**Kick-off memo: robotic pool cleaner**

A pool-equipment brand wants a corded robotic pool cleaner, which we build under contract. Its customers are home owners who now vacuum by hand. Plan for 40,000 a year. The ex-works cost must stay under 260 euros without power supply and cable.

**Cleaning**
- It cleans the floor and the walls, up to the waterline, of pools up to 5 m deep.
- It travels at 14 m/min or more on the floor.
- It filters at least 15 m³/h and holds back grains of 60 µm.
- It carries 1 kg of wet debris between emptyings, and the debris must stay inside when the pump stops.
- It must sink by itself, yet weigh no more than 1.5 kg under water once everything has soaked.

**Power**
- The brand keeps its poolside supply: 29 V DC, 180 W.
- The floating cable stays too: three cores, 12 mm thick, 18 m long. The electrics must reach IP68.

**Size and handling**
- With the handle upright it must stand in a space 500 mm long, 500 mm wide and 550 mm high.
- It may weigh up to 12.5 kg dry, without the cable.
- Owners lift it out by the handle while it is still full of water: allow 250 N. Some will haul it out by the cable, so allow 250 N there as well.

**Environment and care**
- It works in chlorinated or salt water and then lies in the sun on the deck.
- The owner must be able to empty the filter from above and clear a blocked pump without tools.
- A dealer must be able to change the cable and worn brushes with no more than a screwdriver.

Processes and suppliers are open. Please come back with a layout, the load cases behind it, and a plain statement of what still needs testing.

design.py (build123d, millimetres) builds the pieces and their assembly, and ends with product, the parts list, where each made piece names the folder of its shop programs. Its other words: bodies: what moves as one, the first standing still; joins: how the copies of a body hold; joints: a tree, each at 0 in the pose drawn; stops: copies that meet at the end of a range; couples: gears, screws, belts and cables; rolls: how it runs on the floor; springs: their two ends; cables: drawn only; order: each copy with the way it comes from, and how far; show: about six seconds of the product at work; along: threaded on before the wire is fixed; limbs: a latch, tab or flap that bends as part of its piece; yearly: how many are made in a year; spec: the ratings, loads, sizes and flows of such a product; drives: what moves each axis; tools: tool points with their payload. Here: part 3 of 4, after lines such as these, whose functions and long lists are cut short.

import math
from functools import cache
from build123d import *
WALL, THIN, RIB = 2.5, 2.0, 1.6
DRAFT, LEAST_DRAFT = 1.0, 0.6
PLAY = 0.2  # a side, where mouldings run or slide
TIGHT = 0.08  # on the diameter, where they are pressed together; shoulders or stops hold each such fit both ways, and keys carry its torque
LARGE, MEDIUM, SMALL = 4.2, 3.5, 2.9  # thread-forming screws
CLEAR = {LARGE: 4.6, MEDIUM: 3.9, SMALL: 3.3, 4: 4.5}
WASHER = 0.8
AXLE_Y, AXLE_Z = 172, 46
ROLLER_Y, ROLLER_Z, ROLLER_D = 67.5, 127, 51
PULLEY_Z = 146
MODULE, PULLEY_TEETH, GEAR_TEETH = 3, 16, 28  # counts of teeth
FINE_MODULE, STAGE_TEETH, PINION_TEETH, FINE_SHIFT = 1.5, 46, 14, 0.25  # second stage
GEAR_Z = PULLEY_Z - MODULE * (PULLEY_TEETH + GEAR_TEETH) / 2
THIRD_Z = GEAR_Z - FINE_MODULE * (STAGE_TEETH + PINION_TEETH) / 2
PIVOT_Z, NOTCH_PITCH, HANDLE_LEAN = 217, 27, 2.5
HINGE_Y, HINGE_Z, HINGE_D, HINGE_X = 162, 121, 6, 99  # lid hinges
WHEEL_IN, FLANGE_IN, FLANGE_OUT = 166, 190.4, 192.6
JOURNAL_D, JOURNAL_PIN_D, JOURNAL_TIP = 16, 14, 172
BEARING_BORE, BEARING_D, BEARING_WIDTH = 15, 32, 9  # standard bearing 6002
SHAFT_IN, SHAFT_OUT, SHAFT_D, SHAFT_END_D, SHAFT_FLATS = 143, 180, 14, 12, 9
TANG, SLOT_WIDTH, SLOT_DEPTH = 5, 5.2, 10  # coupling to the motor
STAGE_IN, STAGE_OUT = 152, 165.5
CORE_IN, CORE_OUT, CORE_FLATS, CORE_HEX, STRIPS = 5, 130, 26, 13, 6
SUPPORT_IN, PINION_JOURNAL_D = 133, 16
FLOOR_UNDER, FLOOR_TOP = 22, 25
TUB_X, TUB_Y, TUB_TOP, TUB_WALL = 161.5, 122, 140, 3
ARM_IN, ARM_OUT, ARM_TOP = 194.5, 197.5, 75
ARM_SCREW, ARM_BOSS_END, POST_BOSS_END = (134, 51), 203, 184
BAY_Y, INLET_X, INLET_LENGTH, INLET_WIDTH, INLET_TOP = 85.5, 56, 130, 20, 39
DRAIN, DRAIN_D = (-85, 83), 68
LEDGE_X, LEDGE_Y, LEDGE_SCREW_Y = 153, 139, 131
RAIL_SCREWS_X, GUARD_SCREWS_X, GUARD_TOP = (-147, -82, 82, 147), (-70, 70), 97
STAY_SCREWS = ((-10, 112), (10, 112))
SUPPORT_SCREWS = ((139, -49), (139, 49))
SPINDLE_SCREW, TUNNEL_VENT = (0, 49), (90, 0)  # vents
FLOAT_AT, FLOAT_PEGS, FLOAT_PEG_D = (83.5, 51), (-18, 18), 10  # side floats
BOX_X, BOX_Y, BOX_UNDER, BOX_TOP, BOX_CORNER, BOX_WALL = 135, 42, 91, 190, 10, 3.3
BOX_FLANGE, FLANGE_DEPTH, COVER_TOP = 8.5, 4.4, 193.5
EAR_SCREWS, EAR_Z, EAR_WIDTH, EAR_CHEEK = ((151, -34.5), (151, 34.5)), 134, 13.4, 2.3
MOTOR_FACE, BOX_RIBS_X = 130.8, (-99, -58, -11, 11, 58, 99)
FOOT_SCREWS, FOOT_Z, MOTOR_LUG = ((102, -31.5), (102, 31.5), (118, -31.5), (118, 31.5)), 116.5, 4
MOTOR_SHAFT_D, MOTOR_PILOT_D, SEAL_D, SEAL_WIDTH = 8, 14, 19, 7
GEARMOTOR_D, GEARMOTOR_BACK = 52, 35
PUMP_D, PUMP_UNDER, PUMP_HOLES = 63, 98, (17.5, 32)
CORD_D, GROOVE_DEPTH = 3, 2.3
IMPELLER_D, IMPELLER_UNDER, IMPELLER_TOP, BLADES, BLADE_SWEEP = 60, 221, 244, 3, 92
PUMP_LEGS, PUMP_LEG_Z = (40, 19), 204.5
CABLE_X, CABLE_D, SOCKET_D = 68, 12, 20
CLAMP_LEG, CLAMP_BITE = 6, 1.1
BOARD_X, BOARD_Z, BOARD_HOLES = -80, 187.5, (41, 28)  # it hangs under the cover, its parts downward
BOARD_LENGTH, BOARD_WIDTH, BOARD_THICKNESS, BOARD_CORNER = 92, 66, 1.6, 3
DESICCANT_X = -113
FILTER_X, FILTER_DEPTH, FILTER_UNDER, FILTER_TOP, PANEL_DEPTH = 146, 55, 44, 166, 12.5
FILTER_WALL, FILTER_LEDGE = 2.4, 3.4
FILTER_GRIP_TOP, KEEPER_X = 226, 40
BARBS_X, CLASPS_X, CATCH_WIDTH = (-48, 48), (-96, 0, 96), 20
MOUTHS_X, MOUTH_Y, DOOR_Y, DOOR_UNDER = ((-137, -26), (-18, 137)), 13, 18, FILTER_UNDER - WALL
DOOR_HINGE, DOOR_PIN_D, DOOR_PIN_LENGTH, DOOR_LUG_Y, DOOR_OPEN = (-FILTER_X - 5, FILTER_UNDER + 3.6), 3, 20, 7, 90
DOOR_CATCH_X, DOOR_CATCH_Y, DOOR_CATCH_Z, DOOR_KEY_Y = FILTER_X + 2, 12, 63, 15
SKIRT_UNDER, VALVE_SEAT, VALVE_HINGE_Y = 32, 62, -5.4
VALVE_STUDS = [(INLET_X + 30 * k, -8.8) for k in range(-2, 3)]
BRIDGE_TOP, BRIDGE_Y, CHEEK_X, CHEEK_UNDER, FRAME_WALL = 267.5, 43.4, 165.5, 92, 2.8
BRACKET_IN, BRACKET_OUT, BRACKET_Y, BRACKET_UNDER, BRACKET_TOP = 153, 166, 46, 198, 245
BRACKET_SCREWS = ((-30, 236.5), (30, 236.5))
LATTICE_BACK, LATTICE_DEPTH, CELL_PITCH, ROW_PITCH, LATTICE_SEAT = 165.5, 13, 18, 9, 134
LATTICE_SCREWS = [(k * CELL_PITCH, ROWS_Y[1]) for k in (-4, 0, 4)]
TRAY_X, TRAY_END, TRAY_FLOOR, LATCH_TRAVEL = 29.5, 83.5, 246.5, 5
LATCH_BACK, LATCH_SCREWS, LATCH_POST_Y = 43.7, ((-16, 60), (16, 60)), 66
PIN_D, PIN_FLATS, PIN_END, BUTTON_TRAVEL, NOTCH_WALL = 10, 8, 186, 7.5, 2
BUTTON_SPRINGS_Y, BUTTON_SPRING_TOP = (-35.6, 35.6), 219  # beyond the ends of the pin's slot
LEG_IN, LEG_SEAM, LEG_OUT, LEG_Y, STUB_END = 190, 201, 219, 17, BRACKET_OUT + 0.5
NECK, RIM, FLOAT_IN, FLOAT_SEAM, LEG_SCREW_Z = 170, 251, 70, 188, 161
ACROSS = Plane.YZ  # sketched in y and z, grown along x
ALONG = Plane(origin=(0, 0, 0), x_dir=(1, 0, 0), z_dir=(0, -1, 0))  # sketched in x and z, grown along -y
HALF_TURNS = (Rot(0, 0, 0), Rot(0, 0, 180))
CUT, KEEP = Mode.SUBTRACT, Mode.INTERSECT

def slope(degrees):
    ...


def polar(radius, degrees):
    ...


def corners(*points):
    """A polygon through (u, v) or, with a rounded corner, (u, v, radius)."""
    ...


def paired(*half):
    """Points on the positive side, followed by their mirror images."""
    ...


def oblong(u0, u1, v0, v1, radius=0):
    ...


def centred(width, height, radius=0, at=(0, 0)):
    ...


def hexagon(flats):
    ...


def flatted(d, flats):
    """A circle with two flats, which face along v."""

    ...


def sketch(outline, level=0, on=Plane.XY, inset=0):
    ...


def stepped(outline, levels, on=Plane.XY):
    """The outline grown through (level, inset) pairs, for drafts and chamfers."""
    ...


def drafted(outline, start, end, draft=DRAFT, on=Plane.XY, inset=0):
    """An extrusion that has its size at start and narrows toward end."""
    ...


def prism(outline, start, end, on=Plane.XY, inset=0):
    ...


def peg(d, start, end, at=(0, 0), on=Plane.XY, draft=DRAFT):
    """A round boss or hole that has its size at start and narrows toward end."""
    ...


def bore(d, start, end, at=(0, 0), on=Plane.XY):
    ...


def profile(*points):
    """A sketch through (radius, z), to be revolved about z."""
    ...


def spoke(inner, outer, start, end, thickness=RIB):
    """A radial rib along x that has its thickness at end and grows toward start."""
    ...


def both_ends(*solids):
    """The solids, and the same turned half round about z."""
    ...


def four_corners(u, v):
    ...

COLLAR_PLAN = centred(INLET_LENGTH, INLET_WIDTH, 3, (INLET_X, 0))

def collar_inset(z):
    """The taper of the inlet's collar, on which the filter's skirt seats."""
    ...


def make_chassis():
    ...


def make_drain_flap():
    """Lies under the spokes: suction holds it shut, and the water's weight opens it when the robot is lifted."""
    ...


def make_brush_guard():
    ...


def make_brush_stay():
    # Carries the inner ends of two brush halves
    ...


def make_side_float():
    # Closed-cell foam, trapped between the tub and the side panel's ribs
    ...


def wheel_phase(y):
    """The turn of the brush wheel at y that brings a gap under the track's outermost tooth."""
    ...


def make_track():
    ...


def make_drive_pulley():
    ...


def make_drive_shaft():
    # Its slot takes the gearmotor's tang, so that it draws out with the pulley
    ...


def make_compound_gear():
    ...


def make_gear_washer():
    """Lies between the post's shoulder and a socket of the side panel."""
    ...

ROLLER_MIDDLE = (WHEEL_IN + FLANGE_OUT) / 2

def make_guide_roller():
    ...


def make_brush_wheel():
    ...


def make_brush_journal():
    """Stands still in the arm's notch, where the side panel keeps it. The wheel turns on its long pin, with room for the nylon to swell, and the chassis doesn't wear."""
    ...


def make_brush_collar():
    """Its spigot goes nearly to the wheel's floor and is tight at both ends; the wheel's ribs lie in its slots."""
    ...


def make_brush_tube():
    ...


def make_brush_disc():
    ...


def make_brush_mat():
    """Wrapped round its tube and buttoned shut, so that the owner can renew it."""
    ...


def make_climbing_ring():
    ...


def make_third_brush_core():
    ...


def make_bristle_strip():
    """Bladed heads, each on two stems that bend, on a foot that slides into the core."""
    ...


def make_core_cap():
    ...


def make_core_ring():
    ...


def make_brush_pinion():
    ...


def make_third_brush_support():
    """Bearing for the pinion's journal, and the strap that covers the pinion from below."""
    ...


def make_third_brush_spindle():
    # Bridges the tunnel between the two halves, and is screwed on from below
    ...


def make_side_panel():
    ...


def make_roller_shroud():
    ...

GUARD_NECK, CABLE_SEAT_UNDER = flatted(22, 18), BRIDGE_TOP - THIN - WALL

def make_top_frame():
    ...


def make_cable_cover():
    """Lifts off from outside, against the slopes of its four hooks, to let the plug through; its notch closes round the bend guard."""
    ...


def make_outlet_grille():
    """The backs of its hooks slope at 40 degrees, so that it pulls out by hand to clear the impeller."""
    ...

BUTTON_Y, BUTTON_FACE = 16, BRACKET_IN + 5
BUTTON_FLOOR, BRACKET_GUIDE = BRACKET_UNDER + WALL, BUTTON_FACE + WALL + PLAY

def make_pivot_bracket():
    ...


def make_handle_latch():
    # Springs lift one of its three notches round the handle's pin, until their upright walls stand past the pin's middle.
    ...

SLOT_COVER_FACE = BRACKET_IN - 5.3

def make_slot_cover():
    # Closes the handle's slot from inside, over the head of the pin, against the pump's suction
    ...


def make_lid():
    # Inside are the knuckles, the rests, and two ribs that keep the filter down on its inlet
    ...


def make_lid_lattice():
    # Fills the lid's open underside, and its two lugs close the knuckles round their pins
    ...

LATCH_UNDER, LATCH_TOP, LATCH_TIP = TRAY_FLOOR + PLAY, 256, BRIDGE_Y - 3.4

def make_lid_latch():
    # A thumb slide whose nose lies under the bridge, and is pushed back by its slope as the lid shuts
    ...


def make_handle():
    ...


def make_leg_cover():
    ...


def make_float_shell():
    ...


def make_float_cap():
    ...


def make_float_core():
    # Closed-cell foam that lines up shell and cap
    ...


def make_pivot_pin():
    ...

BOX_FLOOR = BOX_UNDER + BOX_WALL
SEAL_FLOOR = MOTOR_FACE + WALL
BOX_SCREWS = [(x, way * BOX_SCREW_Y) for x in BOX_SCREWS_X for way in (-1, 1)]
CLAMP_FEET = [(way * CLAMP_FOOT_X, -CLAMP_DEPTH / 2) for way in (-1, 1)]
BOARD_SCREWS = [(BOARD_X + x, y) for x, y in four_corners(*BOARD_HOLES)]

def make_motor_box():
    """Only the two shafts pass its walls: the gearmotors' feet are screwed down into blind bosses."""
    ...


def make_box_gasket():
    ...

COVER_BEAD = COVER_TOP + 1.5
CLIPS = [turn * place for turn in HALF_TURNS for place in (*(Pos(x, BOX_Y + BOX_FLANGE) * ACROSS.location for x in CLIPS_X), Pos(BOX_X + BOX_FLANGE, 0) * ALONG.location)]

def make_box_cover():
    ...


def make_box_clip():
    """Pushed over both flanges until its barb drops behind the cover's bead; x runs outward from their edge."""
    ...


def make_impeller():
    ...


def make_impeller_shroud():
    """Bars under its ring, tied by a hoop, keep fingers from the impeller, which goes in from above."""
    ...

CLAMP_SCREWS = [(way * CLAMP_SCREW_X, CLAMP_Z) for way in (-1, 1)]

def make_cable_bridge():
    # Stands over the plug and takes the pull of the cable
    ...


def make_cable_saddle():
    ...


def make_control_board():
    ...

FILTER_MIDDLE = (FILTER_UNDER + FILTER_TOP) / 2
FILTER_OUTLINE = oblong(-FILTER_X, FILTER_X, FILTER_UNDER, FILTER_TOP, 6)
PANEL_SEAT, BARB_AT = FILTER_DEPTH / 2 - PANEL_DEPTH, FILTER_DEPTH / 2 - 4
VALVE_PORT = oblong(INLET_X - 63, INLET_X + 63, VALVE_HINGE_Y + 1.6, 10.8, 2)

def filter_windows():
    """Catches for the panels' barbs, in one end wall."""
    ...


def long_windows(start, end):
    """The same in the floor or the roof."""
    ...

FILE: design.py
def filter_wall(y):
    """How far the frame's inner face lies inside its outline, that far from its middle."""
    return FILTER_WALL - abs(y) * slope(LEAST_DRAFT)


def filter_room():
    """The dirt space, with a ledge all round on each side for a panel to seat on."""
    half, ledge = FILTER_DEPTH / 2 + 1, FILTER_LEDGE - PANEL_SEAT * slope(LEAST_DRAFT)
    seats = [stepped(FILTER_OUTLINE, [(way * y, filter_wall(y)) for y in (PANEL_SEAT, half)], ALONG) for way in (-1, 1)]
    return [stepped(FILTER_OUTLINE, ((-PANEL_SEAT, ledge), (0, FILTER_LEDGE), (PANEL_SEAT, ledge)), ALONG), *seats]


def filter_mouths(top=FILTER_UNDER + 4, inset=0):
    """The two openings in the floor through which the dirt is tipped out; the tie between them keeps the panels from spreading."""
    return [drafted(oblong(*span, -MOUTH_Y, MOUTH_Y, 3), DOOR_UNDER, top, LEAST_DRAFT, inset=inset) for span in MOUTHS_X]


@cache
def make_filter_frame():
    half, lean = FILTER_DEPTH / 2, FILTER_DEPTH / 2 * slope(LEAST_DRAFT)
    grip = corners(*paired((58, FILTER_TOP - 1), (KEEPER_X + 9, FILTER_GRIP_TOP, 6)))
    x, z = DOOR_HINGE
    lug = corners((x - 3.6, z - 3.6, 3.5), (x + 3.6, z - 3.6, 3.5), (-FILTER_X + 1.5, z + 3), (-FILTER_X + 1.5, z + 5), (x - 3.6, z + 3.6, 3))
    ledge = corners((FILTER_X - 1, DOOR_CATCH_Z - 5), (DOOR_CATCH_X - 0.3, DOOR_CATCH_Z - 1), (DOOR_CATCH_X - 0.3, DOOR_CATCH_Z), (FILTER_X - 1, DOOR_CATCH_Z))
    with BuildPart() as frame:
        add(stepped(FILTER_OUTLINE, ((-half, lean), (0, 0), (half, lean)), ALONG))
        add([stepped(outline, ((-DOOR_LUG_Y, 0.08), (0, 0), (DOOR_LUG_Y, 0.08)), ALONG) for outline in (lug, ledge)])
        add(filter_room(), mode=CUT)
        add(prism(grip, -1.5, 1.5, ALONG).cut(prism(oblong(-34, 34, FILTER_GRIP_TOP - 28, FILTER_GRIP_TOP - 8, 5), -2, 2, ALONG)))
        add([*filter_mouths(), *both_ends(*filter_windows()), *long_windows(FILTER_UNDER - 1, FILTER_TOP + 1)], mode=CUT)
        add([peg(DOOR_PIN_D + PLAY, 0, way * DOOR_LUG_Y, DOOR_HINGE, ALONG, -LEAST_DRAFT) for way in (-1, 1)], mode=CUT)
        notches = [oblong(x - CATCH_WIDTH / 2 - 0.3, x + CATCH_WIDTH / 2 + 0.3, half - THIN - PLAY, half + 1) for x in CLASPS_X]
        add(both_ends(*(prism(notch, FILTER_UNDER - 1, FILTER_TOP + 1) for notch in notches)), mode=CUT)
    return frame.part


def door_chimney():
    """The way up through the door: a skirt that seats on the inlet's collar, and the hollow under the valve's seat."""
    fit = [(z, collar_inset(z) - 0.05) for z in (SKIRT_UNDER + 1.2, DOOR_UNDER)]
    return stepped(COLLAR_PLAN, ((SKIRT_UNDER, fit[0][1] - 0.8), *fit, (FILTER_UNDER, -1.2), (VALVE_SEAT - THIN, -1)))


def catch_window():
    """Lets the mould form the barb of the door's catch."""
    return drafted(oblong(FILTER_X - 3, DOOR_CATCH_X, -DOOR_LUG_Y - 0.5, DOOR_LUG_Y + 0.5), DOOR_UNDER - 1, DOOR_CATCH_Z + 0.1, 0.5)


DOOR_CATCH_TOP = DOOR_CATCH_Z + 15
DOOR_CATCH_BACK = ((DOOR_CATCH_X + 1.5, DOOR_UNDER), (DOOR_CATCH_X + 1.8, DOOR_CATCH_Z + 5), (DOOR_CATCH_X + 6, DOOR_CATCH_TOP - 1))


def catch_blade(outline, half_width=DOOR_CATCH_Y):
    return prism(outline, -20, 20, ALONG) & drafted(centred(400, 2 * half_width), DOOR_UNDER, DOOR_CATCH_TOP, LEAST_DRAFT)


@cache
def make_filter_door():
    """Closes the filter from below. A thumb pushes its catch outward, and it swings down to let the dirt out."""
    (x, z), arm, hold = DOOR_HINGE, DOOR_CATCH_X, DOOR_CATCH_Z + 0.1
    # The square corner of each cheek stops the open door on the frame's end
    cheek = corners((x - 4.4, DOOR_UNDER), (x + 8, DOOR_UNDER), (x + 8, FILTER_UNDER), (x + 4.6, FILTER_UNDER), (x + 4.4, z + 4.4, 4), (x - 4.2, z + 5))
    lever = corners((arm - 0.2, DOOR_UNDER), *DOOR_CATCH_BACK, (arm + 4.5, DOOR_CATCH_TOP), (arm + 0.1, hold + 5.5))
    barb = corners((arm - 0.4, DOOR_UNDER), (arm + 1, DOOR_UNDER), (arm + 1, hold + 4), (arm, hold + 4), (FILTER_X + 0.35, hold + 0.6), (FILTER_X + 0.3, hold), (arm - 0.4, hold))
    with BuildPart() as door:
        extrude(sketch(centred(2 * FILTER_X, 2 * DOOR_Y, 1), DOOR_UNDER), WALL)
        extrude(sketch(oblong(FILTER_X - 1, arm + 1.5, -DOOR_KEY_Y, DOOR_KEY_Y), DOOR_UNDER), WALL)
        add([drafted(oblong(-FILTER_X + 2, FILTER_X - 2, way * DOOR_Y, way * (DOOR_Y - THIN)), DOOR_UNDER, SKIRT_UNDER) for way in (-1, 1)])
        # A rim plugs each mouth of the frame
        rims = zip(filter_mouths(FILTER_UNDER + FILTER_LEDGE, 0.05), MOUTHS_X)
        add([plug.cut(drafted(oblong(*span, -MOUTH_Y, MOUTH_Y, 3), FILTER_UNDER, VALVE_SEAT, -DRAFT, inset=1.8)) for plug, span in rims])
        add([stepped(COLLAR_PLAN, ((SKIRT_UNDER, -3.8), (DOOR_UNDER, -3.9))), stepped(COLLAR_PLAN, ((FILTER_UNDER, -2.85), (VALVE_SEAT, -2.65)))])
        add([door_chimney(), prism(VALVE_PORT, VALVE_SEAT - THIN, VALVE_SEAT), *(bore(2.6, VALVE_SEAT - THIN, VALVE_SEAT, at) for at in VALVE_STUDS)], mode=CUT)
        add([prism(cheek, way * (DOOR_LUG_Y + PLAY), way * DOOR_PIN_LENGTH / 2, ALONG) for way in (-1, 1)])
        add(bore(DOOR_PIN_D - TIGHT, -DOOR_Y, DOOR_Y, DOOR_HINGE, ALONG), mode=CUT)
        add([catch_blade(lever), catch_blade(barb, DOOR_LUG_Y)])
        add(catch_window(), mode=CUT)
    return door.part


PLEAT_ROOM = (FILTER_X - 4.8, (FILTER_TOP - FILTER_UNDER) / 2 - 4.8)


def long_edge(x):
    """A place on a panel's long edge, with its own x pointing outward."""
    return Pos(x, (FILTER_TOP - FILTER_UNDER) / 2) * Rot(0, 0, 90)


@cache
def make_panel_frame():
    """Rim, flange and bars round one pleated pack; z runs outward. The rim is tight in the frame's taper all round and lies on its ledge,
    so that no water passes by. Barbs hold it in, and clasps keep the frame's long walls on the rim."""
    plan = centred(2 * FILTER_X, FILTER_TOP - FILTER_UNDER, 6)
    face, rim = FILTER_DEPTH / 2, filter_wall(BARB_AT)
    barb = corners((-rim - 1, BARB_AT - 4), (-rim - 0.1, BARB_AT - 4), (0.6 - rim, BARB_AT - 0.8), (0.6 - rim, BARB_AT), (-rim - 1, BARB_AT))
    clasp = corners((-rim - 1, face - THIN), (-0.05, face - THIN), (0, BARB_AT - 0.5), (0.6, BARB_AT - 2), (1.7, BARB_AT - 2), (1.8, BARB_AT), (1.7, face), (-rim - 1, face))
    catch = lambda outline, place: place * prism(outline, -CATCH_WIDTH / 2, CATCH_WIDTH / 2, ALONG)
    with BuildPart() as frame:
        add(stepped(plan, ((PANEL_SEAT, FILTER_WALL + 0.2), *((z, filter_wall(z) - 0.02) for z in (PANEL_SEAT + 1, BARB_AT)), (face, rim + 0.05))))
        add(drafted(plan, face - THIN, PANEL_SEAT, -LEAST_DRAFT, inset=4.6), mode=CUT)
        with BuildSketch(Plane.XY.offset(face)):
            with GridLocations(69, 0, 4, 1):
                RectangleRounded(64, 2 * PLEAT_ROOM[1] - 8, 4)
        extrude(amount=-THIN, mode=CUT)
        add(both_ends(catch(barb, Pos(FILTER_X, 0)), *(catch(barb, long_edge(x)) for x in BARBS_X), *(catch(clasp, long_edge(x)) for x in CLASPS_X)))
    return frame.part


@cache
def make_pleat_pack():
    pleats, (x, y) = 34, PLEAT_ROOM
    low, high = PANEL_SEAT, FILTER_DEPTH / 2 - THIN
    crests = [(-x + k * x / pleats, (high, low + 2.2)[k % 2]) for k in range(2 * pleats + 1)]
    with BuildPart() as pack:
        extrude(sketch(corners(*crests, *((u, v - 2.2) for u, v in reversed(crests))), on=ALONG), y, both=True)
        add(prism(centred(2 * x, 2 * y, 1.5), 0, 40), mode=KEEP)
    return pack.part


@cache
def make_inlet_valve():
    """A flap on a thin hinge, buttoned to the door. The flow folds it upright; at rest it presses on its seat, into which its tip is drawn by 0.3, and keeps the dirt in."""
    y, z, edge, half = VALVE_HINGE_Y, VALVE_SEAT, MOUTH_Y - 0.6, INLET_LENGTH / 2 + 1
    section = corners((-edge, z), (y + 1, z), (edge, z - 0.3), (edge, z + 1.3), (y + 1.5, z + 1.6), (y + 1, z + 0.6), (y - 1, z + 0.6), (y - 1.5, z + THIN), (-edge, z + THIN))
    stud = profile((0, z), (1.25, z), (1.25, z - THIN), (1.8, z - THIN), (1.8, z - THIN - 0.6), (0.8, z - 6), (0, z - 6))
    with BuildPart() as valve:
        extrude(sketch(section, INLET_X - half, ACROSS), 2 * half, dir=(1, 0, 0))
        with Locations(*VALVE_STUDS):
            add(Solid.revolve(stud, 360, Axis.Z))
    return valve.part


# Bought parts


def pan_screw(d, length, head_d, head_height, point):
    r, tip = d / 2, 0.1 * d if point else 0.39 * d
    with BuildPart() as screw:
        revolve(profile((0, -length), (tip, -length), (r, -length + (0.8 if point else 0.12) * d), (r, 0), (head_d / 2, 0), (head_d / 2, 0.55 * head_height),
                        (0.32 * head_d, head_height), (0, head_height)), Axis.Z)
        add([drafted(centred(*size), head_height, 0.35 * head_height, 4) for size in ((d, 0.22 * d), (0.22 * d, d))], mode=CUT)
    return screw.part


@cache
def make_tapping_screw(d, length):
    return pan_screw(d, length, 1.9 * d, 0.83 * d, True)


@cache
def make_machine_screw(length):
    return pan_screw(4, length, 8, 3.1, False)


@cache
def make_ring(outside, inside, height):
    with BuildPart() as ring:
        with BuildSketch():
            Circle(outside / 2)
            Circle(inside / 2, mode=CUT)
        extrude(amount=height)
    return ring.part


@cache
def make_door_pin():
    with BuildPart() as pin:
        Cylinder(DOOR_PIN_D / 2, DOOR_PIN_LENGTH, align=(Align.CENTER, Align.CENTER, Align.MIN))
        chamfer(pin.edges().filter_by(GeomType.CIRCLE), 0.3)
    return pin.part


@cache
def make_lip_seal():
    """Its rubber jacket is 0.25 over the seat, as in ISO 6194."""
    r, lip = (SEAL_D + 0.25) / 2, MOTOR_SHAFT_D / 2
    with BuildPart() as seal:
        revolve(profile((lip + 1, 0), (r, 0), (r, SEAL_WIDTH), (r - 1.5, SEAL_WIDTH), (r - 1.5, 1.6), (lip + 2, 1.6), (lip + 2, 5.5), (lip + 0.6, 5.5), (lip, 4.5), (lip + 0.8, 3), (lip, 1)), Axis.Z)
    return seal.part


@cache
def make_gearmotor_case():
    r = GEARMOTOR_D / 2
    with BuildPart() as case:
        extrude(sketch(centred(GEARMOTOR_D + 1, GEARMOTOR_D + 1, 6), MOTOR_FACE), -7)
        revolve(profile((0, GEARMOTOR_BACK), (17, GEARMOTOR_BACK), (18, 43), (r - 1.5, 43), (r - 0.5, 44), (r - 0.5, 92), (r, 92), (r, MOTOR_FACE - 1), (MOTOR_PILOT_D / 2, MOTOR_FACE - 1),
                        (MOTOR_PILOT_D / 2, MOTOR_FACE + THIN), (0, MOTOR_FACE + THIN)), Axis.Z)
        foot = FOOT_Z - PULLEY_Z
        add(prism(oblong(-36, 36, foot, foot + MOTOR_LUG), 96, MOTOR_FACE - 6))
        add([bore(CLEAR[MEDIUM], -foot, -foot - MOTOR_LUG, (y, x), ALONG) for x, y in FOOT_SCREWS] + [bore(MOTOR_SHAFT_D + 0.1, 104, 140)], mode=CUT)
    return case.part


@cache
def make_gearmotor_output():
    end = SHAFT_IN + SLOT_DEPTH - 0.5
    with BuildPart() as shaft:
        add(bore(MOTOR_SHAFT_D, 104.1, SHAFT_IN - PLAY))
        add(stepped(flatted(MOTOR_SHAFT_D, TANG), ((SHAFT_IN - PLAY, 0), (end - 2, 0), (end, 1))))
    return shaft.part


@cache
def make_pump_motor_case():
    r = PUMP_D / 2
    with BuildPart() as case:
        revolve(profile((0, PUMP_UNDER), (11, PUMP_UNDER), (12, PUMP_UNDER + 5), (r - 2, PUMP_UNDER + 5), (r, PUMP_UNDER + 7), (r, BOX_TOP), (MOTOR_PILOT_D / 2, BOX_TOP),
                        (MOTOR_PILOT_D / 2, BOX_TOP + THIN), (0, BOX_TOP + THIN)), Axis.Z)
        add([Rot(0, 0, angle) * prism(oblong(10, r + 7, -5, 5, 1), PUMP_UNDER + 6, PUMP_UNDER + 14) for angle in (45, 225)])
        add(prism(centred(2 * PUMP_HOLES[0] + 8, 2 * PUMP_HOLES[1] + 8, 4), BOX_TOP - MOTOR_LUG, BOX_TOP))
        add([bore(CLEAR[MEDIUM], BOX_TOP, BOX_TOP - MOTOR_LUG, at) for at in four_corners(*PUMP_HOLES)] + [bore(MOTOR_SHAFT_D + 0.1, PUMP_UNDER + 3, 200)], mode=CUT)
    return case.part


@cache
def make_pump_motor_rotor():
    with BuildPart() as shaft:
        add(bore(MOTOR_SHAFT_D, PUMP_UNDER + 3.1, IMPELLER_UNDER))
        add(prism(flatted(MOTOR_SHAFT_D, 6.5), IMPELLER_UNDER, IMPELLER_TOP - 3))
        add(bore(4, IMPELLER_TOP - 3, IMPELLER_TOP - 13), mode=CUT)
    return shaft.part


SOCKET_FLANGE, SOCKET_GASKET = COVER_TOP + 1.2, 1.5
SOCKET_UNDER, SOCKET_NECK, SOCKET_TOP, PLUG_TOP = BOX_TOP - 10, COVER_TOP + 5, COVER_TOP + 17, COVER_TOP + 32
PLUG_KEY = corners(*(polar(9, 90 + 120 * k) + (2.5,) for k in range(3)))


@cache
def make_cable_socket():
    with BuildPart() as socket:
        add([bore(SOCKET_D, SOCKET_UNDER, SOCKET_FLANGE), bore(30, SOCKET_FLANGE, SOCKET_NECK), bore(24, SOCKET_NECK, SOCKET_TOP)])
        add(prism(PLUG_KEY, SOCKET_NECK, SOCKET_TOP, inset=-0.1), mode=CUT)
        with PolarLocations(4.5, 3, 90):
            add(bore(2, SOCKET_UNDER - 3, SOCKET_UNDER))
    return socket.part


@cache
def make_socket_nut():
    with BuildPart() as nut:
        extrude(sketch(hexagon(26), BOX_TOP), -5)
        add(bore(SOCKET_D, BOX_TOP - 5, BOX_TOP), mode=CUT)
    return nut.part


@cache
def make_cable_plug():
    with BuildPart() as plug:
        revolve(profile((12, SOCKET_NECK + 2), (15.5, SOCKET_NECK + 2), (15.5, SOCKET_TOP + 4, 2), (9.5, SOCKET_TOP + 5), (8, PLUG_TOP), (CABLE_D / 2 + 0.2, PLUG_TOP),
                        (CABLE_D / 2 + 0.2, PLUG_TOP - 8), (0, PLUG_TOP - 8), (0, SOCKET_TOP), (12, SOCKET_TOP)), Axis.Z)
        with PolarLocations(0, 12):
            add(spoke(15, 16.5, SOCKET_NECK + 3, SOCKET_TOP + 2, THIN))
    return plug.part


GUARD_FOOT, GUARD_BEND, GUARD_SWEEP, GUARD_HEADING = BRIDGE_TOP + 6, 36, 68, 155


def guard_place(angle):
    """A place on the bend guard's centre line, which curves toward its own +x."""
    return Pos(GUARD_BEND, 0, GUARD_FOOT) * Rot(0, angle, 0) * Pos(-GUARD_BEND, 0, 0)


@cache
def make_bend_guard():
    hole, coils, under = CABLE_D / 2 + 0.3, 5, CABLE_SEAT_UNDER - 0.1
    with BuildPart() as guard:
        revolve(profile((0, under - THIN), (14, under - THIN), (14, under), (0, under)), Axis.Z)
        add(Rot(0, 0, -GUARD_HEADING) * prism(GUARD_NECK, under, BRIDGE_TOP))
        revolve(profile((0, BRIDGE_TOP), (17.5, BRIDGE_TOP), (17.5, BRIDGE_TOP + 3, 1.5), (12.5, BRIDGE_TOP + 4), (12, GUARD_FOOT + 1, 2), (0, GUARD_FOOT + 1)), Axis.Z)
        add(bore(2 * hole, under - THIN, GUARD_FOOT + 1), mode=CUT)
        add(Solid.revolve(Pos(0, 0, GUARD_FOOT) * make_ring(2 * hole + 5, 2 * hole + 0.4, 1).faces().sort_by(Axis.Z)[0], GUARD_SWEEP, Axis((GUARD_BEND, 0, GUARD_FOOT), (0, 1, 0))))
        for k in range(1, coils):
            r = 12.6 - 0.5 * k
            coil = Solid.revolve(profile((hole + 1.2, -3.6), (r, -3.6, 2.4), (r, 3.6, 2.4), (hole + 1.2, 3.6)), 360, Axis.Z)
            add(guard_place(GUARD_SWEEP * k / (coils - 1) - 3) * coil)
    return guard.part


@cache
def make_desiccant_pack():
    with BuildPart() as pack:
        Box(52, 34, 20, align=(Align.CENTER, Align.CENTER, Align.MIN))
        fillet(pack.edges(), 5)
    return pack.part


# Places. Of two copies the first is the right or rear one.

SIDES = [turn * ACROSS.location for turn in HALF_TURNS]
BRUSHES = [side * Pos(y, AXLE_Z) * Rot(0, 0, wheel_phase(y)) for side in SIDES for y in (-AXLE_Y, AXLE_Y)]
JOURNALS = [side * Pos(y, AXLE_Z) for side in SIDES for y in (-AXLE_Y, AXLE_Y)]
ROLLERS = [side * Pos(y, ROLLER_Z) for side in SIDES for y in (-ROLLER_Y, ROLLER_Y)]
DRIVES, GEARS, THIRDS = ([side * Pos(0, z) for side in SIDES] for z in (PULLEY_Z, GEAR_Z, THIRD_Z))
HANDLE = Pos(0, NOTCH_PITCH, PIVOT_Z) * Rot(HANDLE_LEAN, 0, 0)
LEGS = [HANDLE * side for side in SIDES]
BAYS = [turn * Pos(0, BAY_Y) for turn in HALF_TURNS]
PANELS = [bay * Pos(0, 0, FILTER_MIDDLE) * turn * ALONG.location for bay in BAYS for turn in HALF_TURNS]

SOCKET, SADDLE, BEND_GUARD = (Pos(CABLE_X, 0) * Rot(0, 0, turn) for turn in (0, 180, GUARD_HEADING))
LATCH_SPRING = dict(d=5, wire=0.5, fitted=LATCH_POST_Y - LATCH_BACK - THIN - 0.1, z=TRAY_FLOOR + 2.6)
BUTTON_SPRING = dict(d=4, wire=0.4, fitted=BUTTON_SPRING_TOP - BUTTON_FLOOR - 0.2, x=BRACKET_IN + 2.6)
UPSIDE_DOWN = Rot(180, 0, 0)
BOARD = Pos(BOARD_X, 0, BOARD_Z) * Rot(0, 180, 0)
DOOR_PINS = [bay * ALONG.location * Pos(*DOOR_HINGE, -DOOR_PIN_LENGTH / 2) for bay in BAYS]


def seats(frames, spots, level, from_below=False):
    """Where the heads of screws bear: at the spots of each frame, on that level."""
    return [frame * Pos(*at, level) * (UPSIDE_DOWN if from_below else Pos()) for frame in frames for at in spots]


LATCH_WASHERS = seats(HALF_TURNS, LATCH_SCREWS, TRAY_FLOOR - WALL - PLAY, True)
SCREWS = {
    "Roller post screw": (LARGE, 16, seats(SIDES, [(y, ROLLER_Z) for y in (-ROLLER_Y, ROLLER_Y)], POST_BOSS_END + WALL)),
    "Arm screw": (MEDIUM, 9.5, seats(SIDES, [(way * ARM_SCREW[0], ARM_SCREW[1]) for way in (-1, 1)], ARM_BOSS_END + WALL)),
    "Motor unit screw": (LARGE, 16, seats(HALF_TURNS, EAR_SCREWS, EAR_Z + 3)),
    "Leg screw": (LARGE, 16, seats(LEGS, [(0, 0)], PIN_END + WALL) + seats(LEGS, [(0, LEG_SCREW_Z)], LEG_SEAM + WALL)),
    "Rail screw": (MEDIUM, 13, seats(HALF_TURNS, [(x, LEDGE_SCREW_Y) for x in RAIL_SCREWS_X], TUB_TOP + FRAME_WALL)),
    "Guard screw": (MEDIUM, 13, seats(HALF_TURNS, [(x, LEDGE_SCREW_Y) for x in GUARD_SCREWS_X], GUARD_TOP - THIN, True)),
    "Stay screw": (MEDIUM, 13, seats(HALF_TURNS, STAY_SCREWS, FLOOR_UNDER - WALL, True)),
    "Support screw": (MEDIUM, 13, seats(HALF_TURNS, SUPPORT_SCREWS, FLOOR_UNDER - WALL, True)),
    "Spindle screw": (MEDIUM, 13, seats(HALF_TURNS, [SPINDLE_SCREW], FLOOR_UNDER - WALL, True)),
    "Lattice screw": (MEDIUM, 13, seats(HALF_TURNS, LATTICE_SCREWS, LATTICE_SEAT - WALL, True)),
    "Shroud screw": (MEDIUM, 13, seats([Pos()], four_corners(*PUMP_LEGS), PUMP_LEG_Z + WALL)),
    "Box screw": (MEDIUM, 13, seats([Pos()], BOX_SCREWS, COVER_BEAD)),
    "Cable bridge screw": (MEDIUM, 16, seats([SOCKET], CLAMP_FEET, PUMP_LEG_Z + CLAMP_LEG)),
    "Cable saddle screw": (SMALL, 9.5, seats([SADDLE * ALONG.location], CLAMP_SCREWS, WALL)),
    "Board screw": (SMALL, 8, seats([Pos()], BOARD_SCREWS, BOARD_Z - BOARD_THICKNESS, True)),
    "Motor screw": (MEDIUM, 13, seats(HALF_TURNS, FOOT_SCREWS, FOOT_Z + MOTOR_LUG) + seats([Pos()], four_corners(*PUMP_HOLES), BOX_TOP - MOTOR_LUG, True)),
    "Bracket screw": (SMALL, 13, seats(SIDES, BRACKET_SCREWS, SLOT_COVER_FACE, True)),
    "Latch screw": (SMALL, 9.5, [place * Pos(0, 0, WASHER) for place in LATCH_WASHERS]),
}


def screws(name):
    d, length, places = SCREWS[name]
    return [place * make_tapping_screw(d, length) for place in places]


def coil(spring):
    return make_ring(spring["d"], spring["d"] - 2 * spring["wire"], spring["fitted"])


if __name__ == "__main__":
    assembly = Compound(children=[
        Pos() * make_chassis(),  # Chassis-1
        *[turn * Pos(*DRAIN, FLOOR_UNDER + 1) * make_drain_flap() for turn in HALF_TURNS],  # Drain flap
        *[turn * make_brush_guard() for turn in HALF_TURNS],  # Brush guard
        *[turn * make_brush_stay() for turn in HALF_TURNS],  # Brush stay
        *[side * Pos(way * FLOAT_AT[0], FLOAT_AT[1]) * make_side_float() for side in SIDES for way in (-1, 1)],  # Side float
        *[side * make_track() for side in SIDES],  # Track
        *[place * make_drive_pulley() for place in DRIVES],  # Drive pulley
        *[place * make_drive_shaft() for place in DRIVES],  # Drive shaft
        *[place * Pos(0, 0, FLANGE_OUT - BEARING_WIDTH) * make_ring(BEARING_D, 20.6, BEARING_WIDTH) for place in DRIVES],  # Bearing outer ring
        *[place * Pos(0, 0, FLANGE_OUT - BEARING_WIDTH) * make_ring(20.4, BEARING_BORE, BEARING_WIDTH) for place in DRIVES],  # Bearing inner ring
        *[place * make_compound_gear() for place in GEARS],  # Compound gear
        *[place * make_gear_washer() for place in GEARS],  # Gear washer
        *[place * make_guide_roller() for place in ROLLERS],  # Guide roller
        *[place * make_brush_wheel() for place in BRUSHES],  # Brush wheel
        *[place * make_brush_journal() for place in JOURNALS],  # Brush journal
        *[place * make_brush_collar() for place in BRUSHES],  # Brush collar
        *[place * make_brush_tube() for place in BRUSHES],  # Brush tube
        *[place * make_brush_disc() for place in BRUSHES],  # Brush disc
        *[place * make_brush_mat() for place in BRUSHES],  # Brush mat
        *[place * make_climbing_ring() for place in BRUSHES],  # Climbing ring
        *[place * make_third_brush_core() for place in THIRDS],  # Third brush core
        *[place * Rot(0, 0, k * 360 / STRIPS) * make_bristle_strip() for place in THIRDS for k in range(STRIPS)],  # Bristle strip
        *[place * make_core_cap() for place in THIRDS],  # Core cap
        *[place * make_core_ring() for place in THIRDS],  # Core ring
        *[place * make_brush_pinion() for place in THIRDS],  # Brush pinion
        *[side * make_third_brush_support() for side in SIDES],  # Third brush support
        Pos() * make_third_brush_spindle(),  # Third brush spindle-1
        *[side * make_side_panel() for side in SIDES],  # Side panel
        *[side * make_roller_shroud() for side in SIDES],  # Roller shroud
        Pos() * make_top_frame(),  # Top frame-1
        Pos() * make_cable_cover(),  # Cable cover-1
        Pos() * make_outlet_grille(),  # Outlet grille-1
        BEND_GUARD * make_bend_guard(),  # Bend guard-1
        *[side * make_pivot_bracket() for side in SIDES],  # Pivot bracket
        *[side * make_slot_cover() for side in SIDES],  # Slot cover
        *[side * make_handle_latch() for side in SIDES],  # Handle latch
        *[turn * Pos(BUTTON_SPRING["x"], y, BUTTON_FLOOR + 0.1) * coil(BUTTON_SPRING) for turn in HALF_TURNS for y in BUTTON_SPRINGS_Y],  # Handle latch spring
        *[turn * make_lid() for turn in HALF_TURNS],  # Lid
        *[turn * make_lid_lattice() for turn in HALF_TURNS],  # Lid lattice
        *[turn * make_lid_latch() for turn in HALF_TURNS],  # Lid latch
        *[turn * Pos(0, LATCH_POST_Y, LATCH_SPRING["z"]) * Rot(90, 0, 0) * coil(LATCH_SPRING) for turn in HALF_TURNS],  # Lid latch spring
        HANDLE * make_handle(),  # Handle-1
        *[leg * make_leg_cover() for leg in LEGS],  # Leg cover
        *[leg * make_float_shell() for leg in LEGS],  # Float shell
        *[leg * make_float_cap() for leg in LEGS],  # Float cap
        *[leg * make_float_core() for leg in LEGS],  # Float core
        *[leg * make_pivot_pin() for leg in LEGS],  # Pivot pin
        Pos() * make_motor_box(),  # Motor box-1
        Pos(0, 0, BOX_TOP - GROOVE_DEPTH / 2) * make_box_gasket(),  # Box gasket-1
        Pos() * make_box_cover(),  # Box cover-1
        *[place * make_box_clip() for place in CLIPS],  # Box clip
        *[place * make_gearmotor_case() for place in DRIVES],  # Gearmotor case
        *[place * make_gearmotor_output() for place in DRIVES],  # Gearmotor output
        Pos() * make_pump_motor_case(),  # Pump motor case-1
        Pos() * make_pump_motor_rotor(),  # Pump motor rotor-1
        *[place * make_lip_seal() for place in (*(drive * Pos(0, 0, SEAL_FLOOR) for drive in DRIVES), Pos(0, 0, BOX_TOP + WALL))],  # Lip seal
        Pos() * make_impeller(),  # Impeller-1
        Pos() * make_impeller_shroud(),  # Impeller shroud-1
        BOARD * make_control_board(),  # Control board-1
        Pos(DESICCANT_X, 0, BOX_FLOOR) * Rot(0, 0, 90) * make_desiccant_pack(),  # Desiccant pack-1
        SOCKET * Pos(0, 0, (COVER_TOP + SOCKET_FLANGE - SOCKET_GASKET) / 2) * make_ring(29, SOCKET_D + 0.2, SOCKET_GASKET),  # Socket gasket-1
        SOCKET * make_cable_socket(),  # Cable socket-1
        SOCKET * make_socket_nut(),  # Socket nut-1
        SOCKET * make_cable_plug(),  # Cable plug-1
        SOCKET * make_cable_bridge(),  # Cable bridge-1
        SADDLE * make_cable_saddle(),  # Cable saddle-1
        *[bay * make_filter_frame() for bay in BAYS],  # Filter frame
        *[bay * make_filter_door() for bay in BAYS],  # Filter door
        *[place * make_door_pin() for place in DOOR_PINS],  # Door pin
        *[bay * make_inlet_valve() for bay in BAYS],  # Inlet valve
        *[place * make_panel_frame() for place in PANELS],  # Panel frame
        *[place * make_pleat_pack() for place in PANELS],  # Pleat pack
        *[place * make_ring(9, 3.2, WASHER) for place in LATCH_WASHERS],  # Latch washer
        Pos(0, 0, IMPELLER_TOP) * make_machine_screw(10),  # Impeller screw-1
        *screws("Roller post screw"),  # Roller post screw
        *screws("Arm screw"),  # Arm screw
        *screws("Motor unit screw"),  # Motor unit screw
        *screws("Leg screw"),  # Leg screw
        *screws("Rail screw"),  # Rail screw
        *screws("Guard screw"),  # Guard screw
        *screws("Stay screw"),  # Stay screw
        *screws("Support screw"),  # Support screw
        *screws("Spindle screw"),  # Spindle screw
        *screws("Lattice screw"),  # Lattice screw
        *screws("Shroud screw"),  # Shroud screw
        *screws("Box screw"),  # Box screw
        *screws("Cable bridge screw"),  # Cable bridge screw
        *screws("Cable saddle screw"),  # Cable saddle screw
        *screws("Board screw"),  # Board screw
        *screws("Bracket screw"),  # Bracket screw
        *screws("Motor screw"),  # Motor screw
        *screws("Latch screw"),  # Latch screw
    ])


def made(name, material, finish, **more):
    return {name: {"folder": name.lower().replace(" ", "_"), "material": material, "finish": finish, **more}}


def copies(name, *numbers):
    return [f"{name}-{n}" for n in numbers]


def each(number, *names):
    return [f"{name}-{number}" for name in names]


def point(place, *local):
    return [round(v, 3) for v in (place * Pos(*local)).position]


def tapped(d, pitch, start, end, male=False):
    return {"male": male, "d": d, "pitch": pitch, "from": list(start), "to": list(end)}


GREY, BLUE, CREAM, WHITE, BLACK = "#7d9aa3 plastic", "#2b86f0 plastic", "#efe9d2 plastic", "#f4f4f0 plastic", "#1c1d20 plastic"
ACETAL, STAINLESS = "acetal (POM)", "stainless steel 316"
GEARMOTOR = "24 V DC 25 W geared motor, 52 frame, 45:1, 65 rpm, 2.5 N m, foot mounted, with Hall sensor"
PUMP_MOTOR = "24 V DC 75 W pump motor, 63 frame, 2800 rpm, 0.25 N m, flange mounted, stainless shaft, with thermal cut-out"
PLASTIC_BEARING = "acetal ball bearing 6002, 15 x 32 x 9, with glass balls"

pieces = {
    **made("Chassis", "ABS", CREAM), **made("Drain flap", "rubber EPDM", "black rubber"), **made("Brush guard", "PC", "clear"),
    **made("Brush stay", ACETAL, "#b5b8b6 plastic"), **made("Side float", "foam", WHITE), **made("Track", "TPU", "#b9bab2 plastic"),
    **made("Drive pulley", ACETAL, WHITE), **made("Drive shaft", STAINLESS, "stainless steel"), **made("Compound gear", ACETAL, CREAM),
    **made("Gear washer", ACETAL, WHITE), **made("Guide roller", ACETAL, WHITE), **made("Brush wheel", ACETAL, WHITE),
    **made("Brush journal", "PA6", CREAM), **made("Brush collar", "ABS", CREAM), **made("Brush tube", "PVC", WHITE),
    **made("Brush disc", "ABS", "#c4c6c2 plastic"), **made("Brush mat", "TPE", "#b4b6b0 plastic"), **made("Climbing ring", "foam", "#f8f3e4 plastic"),
    **made("Third brush core", "PP", WHITE), **made("Bristle strip", "TPE", "#dfe0c8 plastic"), **made("Core cap", "ABS", WHITE),
    **made("Core ring", "ABS", WHITE), **made("Brush pinion", ACETAL, WHITE), **made("Third brush support", "ABS", WHITE),
    **made("Third brush spindle", ACETAL, WHITE), **made("Side panel", "ASA", GREY), **made("Roller shroud", "PC", "clear"),
    **made("Top frame", "ASA", GREY), **made("Cable cover", "ASA", GREY), **made("Outlet grille", "ASA", GREY),
    **made("Pivot bracket", "ASA", GREY), **made("Handle latch", ACETAL, "#9fb2b8 plastic"), **made("Lid", "ASA", BLUE),
    **made("Lid lattice", "ASA", "#1748b8 plastic"), **made("Lid latch", ACETAL, "#c9d2d4 plastic"), **made("Handle", "ASA", GREY),
    **made("Leg cover", "ASA", GREY), **made("Float shell", "ASA", BLUE), **made("Float cap", "ASA", BLUE),
    **made("Float core", "foam", WHITE), **made("Pivot pin", ACETAL, CREAM), **made("Motor box", "PBT-GF30", BLACK),
    **made("Box gasket", "rubber EPDM", "black rubber"), **made("Box cover", "PBT-GF30", BLACK), **made("Box clip", ACETAL, WHITE),
    **made("Impeller", "PP-GF30", "#e9d9a0 plastic"), **made("Impeller shroud", "ABS", CREAM), **made("Control board", "FR4", "green"),
    **made("Filter frame", "PP", "#c9cdd0 plastic"), **made("Inlet valve", "silicone", "#dfe0c8 plastic"), **made("Panel frame", "ABS", "#c9cdd0 plastic"),
    **made("Filter door", "PP", "#c9cdd0 plastic"), **made("Slot cover", "ASA", GREY), **made("Cable bridge", ACETAL, WHITE), **made("Cable saddle", ACETAL, WHITE),
    **made("Lid latch spring", "stainless steel 304", "stainless steel"), **made("Handle latch spring", "stainless steel 304", "stainless steel"),
    "Bearing outer ring": {"bought": PLASTIC_BEARING, "material": ACETAL, "finish": BLACK, "grams": 6},
    "Bearing inner ring": {"bought": PLASTIC_BEARING, "material": ACETAL, "finish": WHITE, "grams": 2},
    "Gearmotor case": {"bought": GEARMOTOR, "finish": "zinc steel", "grams": 930},
    "Gearmotor output": {"bought": GEARMOTOR, "material": STAINLESS, "finish": "stainless steel", "grams": 18},
    "Pump motor case": {"bought": PUMP_MOTOR, "finish": "blackened steel", "grams": 1200},
    "Pump motor rotor": {"bought": PUMP_MOTOR, "material": STAINLESS, "finish": "stainless steel", "grams": 54,
                         "threads": [tapped(4, 0.7, (0, 0, IMPELLER_TOP - 3), (0, 0, IMPELLER_TOP - 13))]},
    "Lip seal": {"bought": "twin-lip shaft seal 8 x 19 x 7, NBR", "material": "rubber NBR", "finish": "black rubber", "grams": 2},
    "Desiccant pack": {"bought": "desiccant pack 30 g, self-adhesive", "finish": "#c79a66 paint", "grams": 30},
    "Cable socket": {"bought": "IP68 panel socket, 3 pins, 10 A, M20", "material": "PA6", "finish": BLACK, "grams": 18,
                     "threads": [tapped(SOCKET_D, 1.5, (0, 0, BOX_TOP), (0, 0, SOCKET_UNDER), True), tapped(24, 1.5, (0, 0, SOCKET_TOP), (0, 0, SOCKET_NECK), True)]},
    "Socket gasket": {"bought": "flat sealing ring 20 x 29 x 1.5, EPDM", "material": "rubber EPDM", "finish": "black rubber"},
    "Socket nut": {"bought": "lock nut M20 x 1.5", "material": "PA6", "finish": BLACK, "grams": 2, "threads": [tapped(SOCKET_D, 1.5, (0, 0, BOX_TOP), (0, 0, BOX_TOP - 5))]},
    "Cable plug": {"bought": "IP68 cable plug, 3 pins, 10 A, with O-ring and coupling nut", "material": "PA6", "finish": BLACK, "grams": 22,
                   "threads": [tapped(24, 1.5, (0, 0, SOCKET_NECK + 2), (0, 0, SOCKET_TOP))]},
    "Bend guard": {"bought": "spiral bend guard for 12 mm cable", "material": "rubber EPDM", "finish": "black rubber", "grams": 14},
    "Pleat pack": {"bought": "pleated polyester filter medium, 50 micron", "material": "felt", "finish": WHITE, "grams": 45},
    "Latch washer": {"bought": "large washer DIN 9021, 3.2 x 9 x 0.8", "material": STAINLESS, "finish": "stainless steel"},
    "Door pin": {"bought": f"ISO2338 {DOOR_PIN_D}x{DOOR_PIN_LENGTH}", "material": STAINLESS, "finish": "stainless steel"},
    "Impeller screw": {"bought": "ISO7045 M4x10 with locking patch", "material": STAINLESS, "finish": "stainless steel"},
    **{name: {"bought": f"TAPPING {d}x{length}", "material": STAINLESS, "finish": "stainless steel"} for name, (d, length, _) in SCREWS.items()},
}

X, Y, Z = [1, 0, 0], [0, 1, 0], [0, 0, 1]
UP, DOWN = Z, [0, 0, -1]
HANDS, ENDS = ("right", "left"), ("rear", "front")
CORNERS = ("right front", "right rear", "left rear", "left front")
LID_OPEN, HANDLE_SWING, FILTER_LIFT, CATCH_OPEN, FLAP_OPEN = 72, (-108, 84), 480, 7, 80


def way(frame, *local):
    return [round(a - b, 4) for a, b in zip(point(frame, *local), point(frame, 0, 0, 0))]


def put(names, source=None, travel=40, **more):
    step = {"put": [names] if isinstance(names, str) else names, **more}
    return {**step, "from": source, "travel": travel} if source else step


def driven_in(name, *numbers):
    """Screws go in along their own axes."""
    places = SCREWS[name][2]
    return [put(f"{name}-{n}", way(places[n - 1], 0, 0, 1), 25) for n in numbers or range(1, len(places) + 1)]


def hinge(name, place, z, on="frame", **more):
    return {"name": name, "type": "hinge", "on": on, "moves": name, "at": point(place, 0, 0, z), "axis": X, **more}


bodies = {"frame": [], "impeller": ["Pump motor rotor-1", "Impeller-1", "Impeller screw-1"],
          "handle": ["Handle-1", *copies("Leg screw", 1, 2, 3, 4), *(c for n in (1, 2) for c in each(n, "Leg cover", "Float shell", "Float cap", "Float core", "Pivot pin"))]}
joints = [{"name": "impeller", "type": "hinge", "on": "frame", "moves": "impeller", "at": [0, 0, IMPELLER_UNDER], "axis": Z},
          {"name": "handle", "type": "turn-slide", "on": "frame", "moves": "handle", "at": point(LEGS[0], 0, 0, BRACKET_OUT), "axis": Y, "about": X,
           "range": {"slide": [-2 * NOTCH_PITCH, 0], "turn": list(HANDLE_SWING)}, "after": {f"{hand} handle latch": BUTTON_TRAVEL for hand in HANDS}, "holds_by": "load"}]
joins = [["Outlet grille-1", "Top frame-1", "snap"], ["Cable cover-1", "Top frame-1", "snap"], ["Desiccant pack-1", "Motor box-1", "glue"], ["Lip seal-3", "Box cover-1", "press"],
         *([f"Box clip-{n}", "Box cover-1", "snap"] for n in range(1, len(CLIPS) + 1))]
couples, springs, limbs, groups = [], [], [], []
stops = [*({"joint": "handle.turn", "at": angle, "between": ["Handle-1", f"Lid-{n}"]} for n, angle in enumerate(HANDLE_SWING, 1)),
         *({"joint": "handle.slide", "at": at, "between": ["Pivot pin-1", "Top frame-1"]} for at in (-2 * NOTCH_PITCH, 0))]

for n, corner in enumerate(CORNERS, 1):
    hand, out = (n + 1) // 2, way(BRUSHES[n - 1], 0, 0, 1)
    back, belt = [-v for v in out], {"drive": f"{HANDS[hand - 1]} drive", "belt": f"Track-{hand}"}
    wheel, collar, tube, disc, mat, ring = bodies[f"{corner} brush"] = each(n, "Brush wheel", "Brush collar", "Brush tube", "Brush disc", "Brush mat", "Climbing ring")
    bodies[f"{corner} roller"] = [f"Guide roller-{n}"]
    joints += [hinge(f"{corner} brush", BRUSHES[n - 1], (JOURNAL_TIP + ARM_IN) / 2), hinge(f"{corner} roller", ROLLERS[n - 1], ROLLER_MIDDLE)]
    couples += [{"follows": f"{corner} brush", "between": [wheel, f"Drive pulley-{hand}"], **belt},
                {"follows": f"{corner} roller", "between": [f"Guide roller-{n}", f"Drive pulley-{hand}"], "crossed": True, **belt}]
    joins += [[collar, wheel, "press"], [collar, tube, "glue"], [disc, tube, "glue"], [mat, tube, "press"], [ring, mat, "press"],
              [f"Pleat pack-{n}", f"Panel frame-{n}", "glue"], [f"Panel frame-{n}", f"Filter frame-{hand}", "snap"]]
    groups += [{"group": f"{corner} brush", "steps": [put(tube), put(disc, back, 20), put(collar, out, 20), put(mat, in_place="wound"), put(ring, out, 95),
                                                      put(wheel, out, 25), put(f"Brush journal-{n}", out, 25)]},
               {"group": f"filter panel {n}", "steps": [put(f"Panel frame-{n}"), put(f"Pleat pack-{n}", way(PANELS[n - 1], 0, 0, -1), 20)]}]

for n, (hand, end, turn) in enumerate(zip(HANDS, ENDS, HALF_TURNS), 1):
    out, back, ahead = way(turn, 1, 0, 0), way(turn, -1, 0, 0), way(turn, 0, 1, 0)
    pair, strips = (2 * n - 1, 2 * n), copies("Bristle strip", *range(STRIPS * (n - 1) + 1, STRIPS * n + 1))
    core, cap, core_ring, pinion = each(n, "Third brush core", "Core cap", "Core ring", "Brush pinion")
    output, shaft, pulley, outer_ring = bodies[f"{hand} drive"] = each(n, "Gearmotor output", "Drive shaft", "Drive pulley", "Bearing outer ring")
    bodies[f"{hand} gear"] = [f"Compound gear-{n}"]
    bodies[f"{hand} third brush"] = [core, cap, core_ring, pinion, *strips]
    bodies[f"{hand} handle latch"] = [f"Handle latch-{n}"]
    bodies[f"{end} lid"] = [*each(n, "Lid", "Lid lattice", "Lid latch spring"), *copies("Lattice screw", 3 * n - 2, 3 * n - 1, 3 * n)]
    bodies[f"{end} latch"] = [f"Lid latch-{n}", *copies("Latch washer", *pair), *copies("Latch screw", *pair)]
    bodies[f"{end} filter"] = [f"Filter frame-{n}", *copies("Panel frame", *pair), *copies("Pleat pack", *pair)]
    door, valve, door_pin = bodies[f"{end} door"] = each(n, "Filter door", "Inlet valve", "Door pin")
    bay, bay_open = BAYS[n - 1], {"handle.turn": 60 * ahead[1], f"{end} latch": LATCH_TRAVEL, f"{end} lid": LID_OPEN}
    joints += [
        hinge(f"{hand} drive", DRIVES[n - 1], TUB_X), hinge(f"{hand} gear", GEARS[n - 1], STAGE_OUT), hinge(f"{hand} third brush", THIRDS[n - 1], SUPPORT_IN),
        {"name": f"{hand} handle latch", "type": "slide", "on": "frame", "moves": f"{hand} handle latch", "at": point(turn, BUTTON_FACE, 0, BRACKET_TOP), "axis": DOWN, "range": [0, BUTTON_TRAVEL]},
        {"name": f"{end} lid", "type": "hinge", "on": "frame", "moves": f"{end} lid", "at": point(turn, HINGE_X, HINGE_Y, HINGE_Z), "axis": back, "range": [0, LID_OPEN],
         "after": {f"{end} latch": LATCH_TRAVEL}, "holds_by": [f"Lid latch-{n}", "Top frame-1"]},
        {"name": f"{end} latch", "type": "slide", "on": f"{end} lid", "moves": f"{end} latch", "at": point(turn, 0, LATCH_POST_Y, LATCH_UNDER), "axis": ahead, "range": [0, LATCH_TRAVEL]},
        {"name": f"{end} filter", "type": "slide", "on": "frame", "moves": f"{end} filter", "at": point(turn, 0, BAY_Y, FILTER_UNDER), "axis": UP, "range": [0, FILTER_LIFT],
         "after": bay_open, "comes_out": True, "holds_by": "hand"},
        {"name": f"{end} door", "type": "hinge", "on": f"{end} filter", "moves": f"{end} door", "at": point(bay, DOOR_HINGE[0], 0, DOOR_HINGE[1]), "axis": ahead, "range": [0, DOOR_OPEN],
         "after": {**bay_open, f"{end} filter": FILTER_LIFT, f"{end} door catch": CATCH_OPEN}, "holds_by": [door, f"Filter frame-{n}"]}]
    limbs += [{"name": f"{end} door catch", "of": door, "box": [[FILTER_X, -DOOR_KEY_Y, FILTER_UNDER + 3], [TUB_X, DOOR_KEY_Y, DOOR_CATCH_TOP + 1]],
               "at": point(bay, DOOR_CATCH_X + 0.8, 0, FILTER_UNDER + 3), "axis": ahead, "range": [0, CATCH_OPEN]},
              {"name": f"{end} inlet flap", "of": valve, "box": [[INLET_X - INLET_LENGTH, VALVE_HINGE_Y, VALVE_SEAT - 1], [INLET_X + INLET_LENGTH, MOUTH_Y, VALVE_SEAT + 3]],
               "at": point(bay, INLET_X, VALVE_HINGE_Y, VALVE_SEAT + 0.3), "axis": out, "range": [0, FLAP_OPEN]}]
    couples += [{"follows": f"{hand} gear", "drive": f"{hand} drive", "ratio": -PULLEY_TEETH / GEAR_TEETH, "between": [f"Compound gear-{n}", pulley]},
                {"follows": f"{hand} third brush", "drive": f"{hand} gear", "ratio": -STAGE_TEETH / PINION_TEETH, "between": [pinion, f"Compound gear-{n}"]}]
    stops += [{"joint": f"{end} lid", "at": 0, "between": [f"Lid-{n}", "Top frame-1"]}, {"joint": f"{end} lid", "at": LID_OPEN, "between": [f"Lid-{n}", f"Brush guard-{n}"]},
              *({"joint": f"{end} latch", "at": at, "between": each(n, "Lid latch", "Lid")} for at in (0, LATCH_TRAVEL)),
              *({"joint": f"{hand} handle latch", "at": at, "between": each(n, "Handle latch", "Pivot bracket")} for at in (0, BUTTON_TRAVEL)),
              {"joint": f"{end} filter", "at": 0, "between": [f"Filter frame-{n}", "Chassis-1"]},
              *({"joint": f"{end} door", "at": at, "between": [door, f"Filter frame-{n}"]} for at in (0, DOOR_OPEN))]
    springs += [{"copy": f"Lid latch spring-{n}", "from": [f"{end} lid", point(turn, 0, LATCH_POST_Y, LATCH_SPRING["z"])],
                 "to": [f"{end} latch", point(turn, 0, LATCH_POST_Y - LATCH_SPRING["fitted"], LATCH_SPRING["z"])]}]
    springs += [{"copy": f"Handle latch spring-{k}", "from": ["frame", point(turn, BUTTON_SPRING["x"], y, BUTTON_FLOOR + 0.1)],
                 "to": [f"{hand} handle latch", point(turn, BUTTON_SPRING["x"], y, BUTTON_SPRING_TOP - 0.1)]} for k, y in zip(pair, BUTTON_SPRINGS_Y)]
    joins += [[f"Drain flap-{n}", "Chassis-1", "snap"], [f"Side panel-{n}", "Chassis-1", "snap"], [f"Lip seal-{n}", "Motor box-1", "press"],
              [shaft, pulley, "press"], [outer_ring, pulley, "press"], [cap, core, "press"], [pinion, core, "press"],
              [valve, door, "snap"], [door_pin, door, "press"]]
    groups += [
        {"group": f"{hand} third brush", "steps": [put(core), put(strips, out, 130), put(cap, back, 15), put(core_ring, out, 5), put(f"Third brush support-{n}", out, 5), put(pinion, out, 50)]},
        {"group": f"{hand} pulley", "steps": [put(pulley), put(shaft, back, 20), put([outer_ring, f"Bearing inner ring-{n}"], out, 12)]},
        {"group": f"{end} door", "steps": [put(door), put(valve, UP, 10)]},
        {"group": f"{end} filter", "steps": [put(f"Filter frame-{n}"), *(put(f"@filter panel {k}", way(PANELS[k - 1], 0, 0, 1), 20) for k in pair),
                                             put(f"@{end} door", DOWN, 40), put(door_pin, ahead, 25)]},
        {"group": f"{hand} bracket", "steps": [put(f"Pivot bracket-{n}"), put(f"Handle latch-{n}", back, 15), put(copies("Handle latch spring", *pair), back, 10)]},
        {"group": f"{end} lid", "steps": [put(f"Lid-{n}"), put(f"Lid latch spring-{n}", UP, 15), put(f"Lid latch-{n}", path=[way(turn, 0, LATCH_TRAVEL - 0.3, 0), [0, 0, 30]]),
                                          put(copies("Latch washer", *pair), DOWN, 10), *driven_in("Latch screw", *pair)]},
        {"group": f"{hand} float", "steps": [put(f"Float shell-{n}"), put(f"Float core-{n}", out, 115), put(f"Float cap-{n}", out, 25)]},
        {"group": f"{hand} side", "steps": [put(f"Side panel-{n}"), put(f"Roller shroud-{n}", back, 25)]}]

RIGHT, LEFT = X, [-1, 0, 0]
BOTH = ((1, "right", RIGHT), (2, "left", LEFT))

order = groups + [
    {"group": "third brush", "steps": [put("Third brush spindle-1"), *(put(f"@{hand} third brush", out, 15) for _, hand, out in BOTH)]},
    {"group": "rear brush", "steps": [put("Brush stay-1"), put("@right rear brush", RIGHT, 20), put("@left rear brush", LEFT, 20)]},
    {"group": "front brush", "steps": [put("Brush stay-2"), put("@right front brush", RIGHT, 20), put("@left front brush", LEFT, 20)]},
    {"group": "motor box", "steps": [
        put("Motor box-1"), *(put(f"Lip seal-{n}", out, 12) for n, _, out in BOTH), put("Desiccant pack-1", UP, 110),
        *(put(each(n, "Gearmotor case", "Gearmotor output"), path=[[-24 * out[0], 0, 0], [0, 0, 80]]) for n, _, out in BOTH), *driven_in("Motor screw", *range(1, 9)), put("Box gasket-1", UP, 10)]},
    # Pump and supply are plugged into the board on the upturned cover; the gearmotors' long leads follow while it is held over the box
    {"group": "pump", "steps": [put("Box cover-1"), put("Lip seal-3", UP, 12), put(["Pump motor case-1", "Pump motor rotor-1"], DOWN, 60), *driven_in("Motor screw", 9, 10, 11, 12),
                                put("Socket gasket-1", UP, 10), put("Cable socket-1", UP, 25), put("Socket nut-1", DOWN, 15),
                                put("Control board-1", path=[[0, 0, -30], [-30, 0, 0]]), *driven_in("Board screw")]},
    {"group": "chassis", "steps": [
        put("Chassis-1"), put(copies("Drain flap", 1, 2), DOWN, 12), put("@third brush", DOWN, 60), *driven_in("Support screw"), *driven_in("Spindle screw"),
        *(put(f"{name}-{n}", out, 50) for n, _, out in BOTH for name in ("Compound gear", "Gear washer"))]},
    {"group": "top shell", "steps": [
        put("Top frame-1"), put("Outlet grille-1", UP, 15), *(put(f"@{hand} bracket", out, 20) for _, hand, out in BOTH), put("Handle-1", UP, 140),
        *(put(f"{name}-{n}", path=[[-42 * out[0], 0, 0], [0, 0, -160]]) for n, _, out in BOTH for name in ("Pivot pin", "Slot cover")), *driven_in("Bracket screw"),
        *(put(name, out, travel) for n, hand, out in BOTH for name, travel in ((f"@{hand} float", 140), (f"Leg cover-{n}", 40))), *driven_in("Leg screw")]},
    put("@motor box"), put("@pump", UP, 100), *(put(f"Box clip-{n}", way(place, 1, 0, 0), 12) for n, place in enumerate(CLIPS, 1)), *driven_in("Box screw"),
    put("Impeller shroud-1", UP, 50), *driven_in("Shroud screw"), put("Impeller-1", UP, 30), put("Impeller screw-1", UP, 15),
    put("Cable bridge-1", UP, 50), *driven_in("Cable bridge screw"),
    put("@chassis", DOWN, 120), *driven_in("Motor unit screw"), *(put(f"@{hand} pulley", out, 60) for _, hand, out in BOTH),
    put("@rear filter", UP, 170), put("@front filter", UP, 170), put("@top shell", UP, 190), *driven_in("Rail screw"),
    # The cable comes with its plug and bend guard on it, and goes in through the hatch; its saddle is reached through the rear bay
    put("Cable plug-1", path=[[0, 0, 11], [0, 19, 0], [38, 0, 0], [0, 0, 3], [0, -8, 0], [0, 0, 62]]), put("Cable saddle-1", path=[[0, 15, 0], [0, 0, -6], [0, 60, 0]]), *driven_in("Cable saddle screw"),
    put("Bend guard-1", path=[[28, 0, 0], [0, 0, 20]]), put("Cable cover-1", UP, 25),
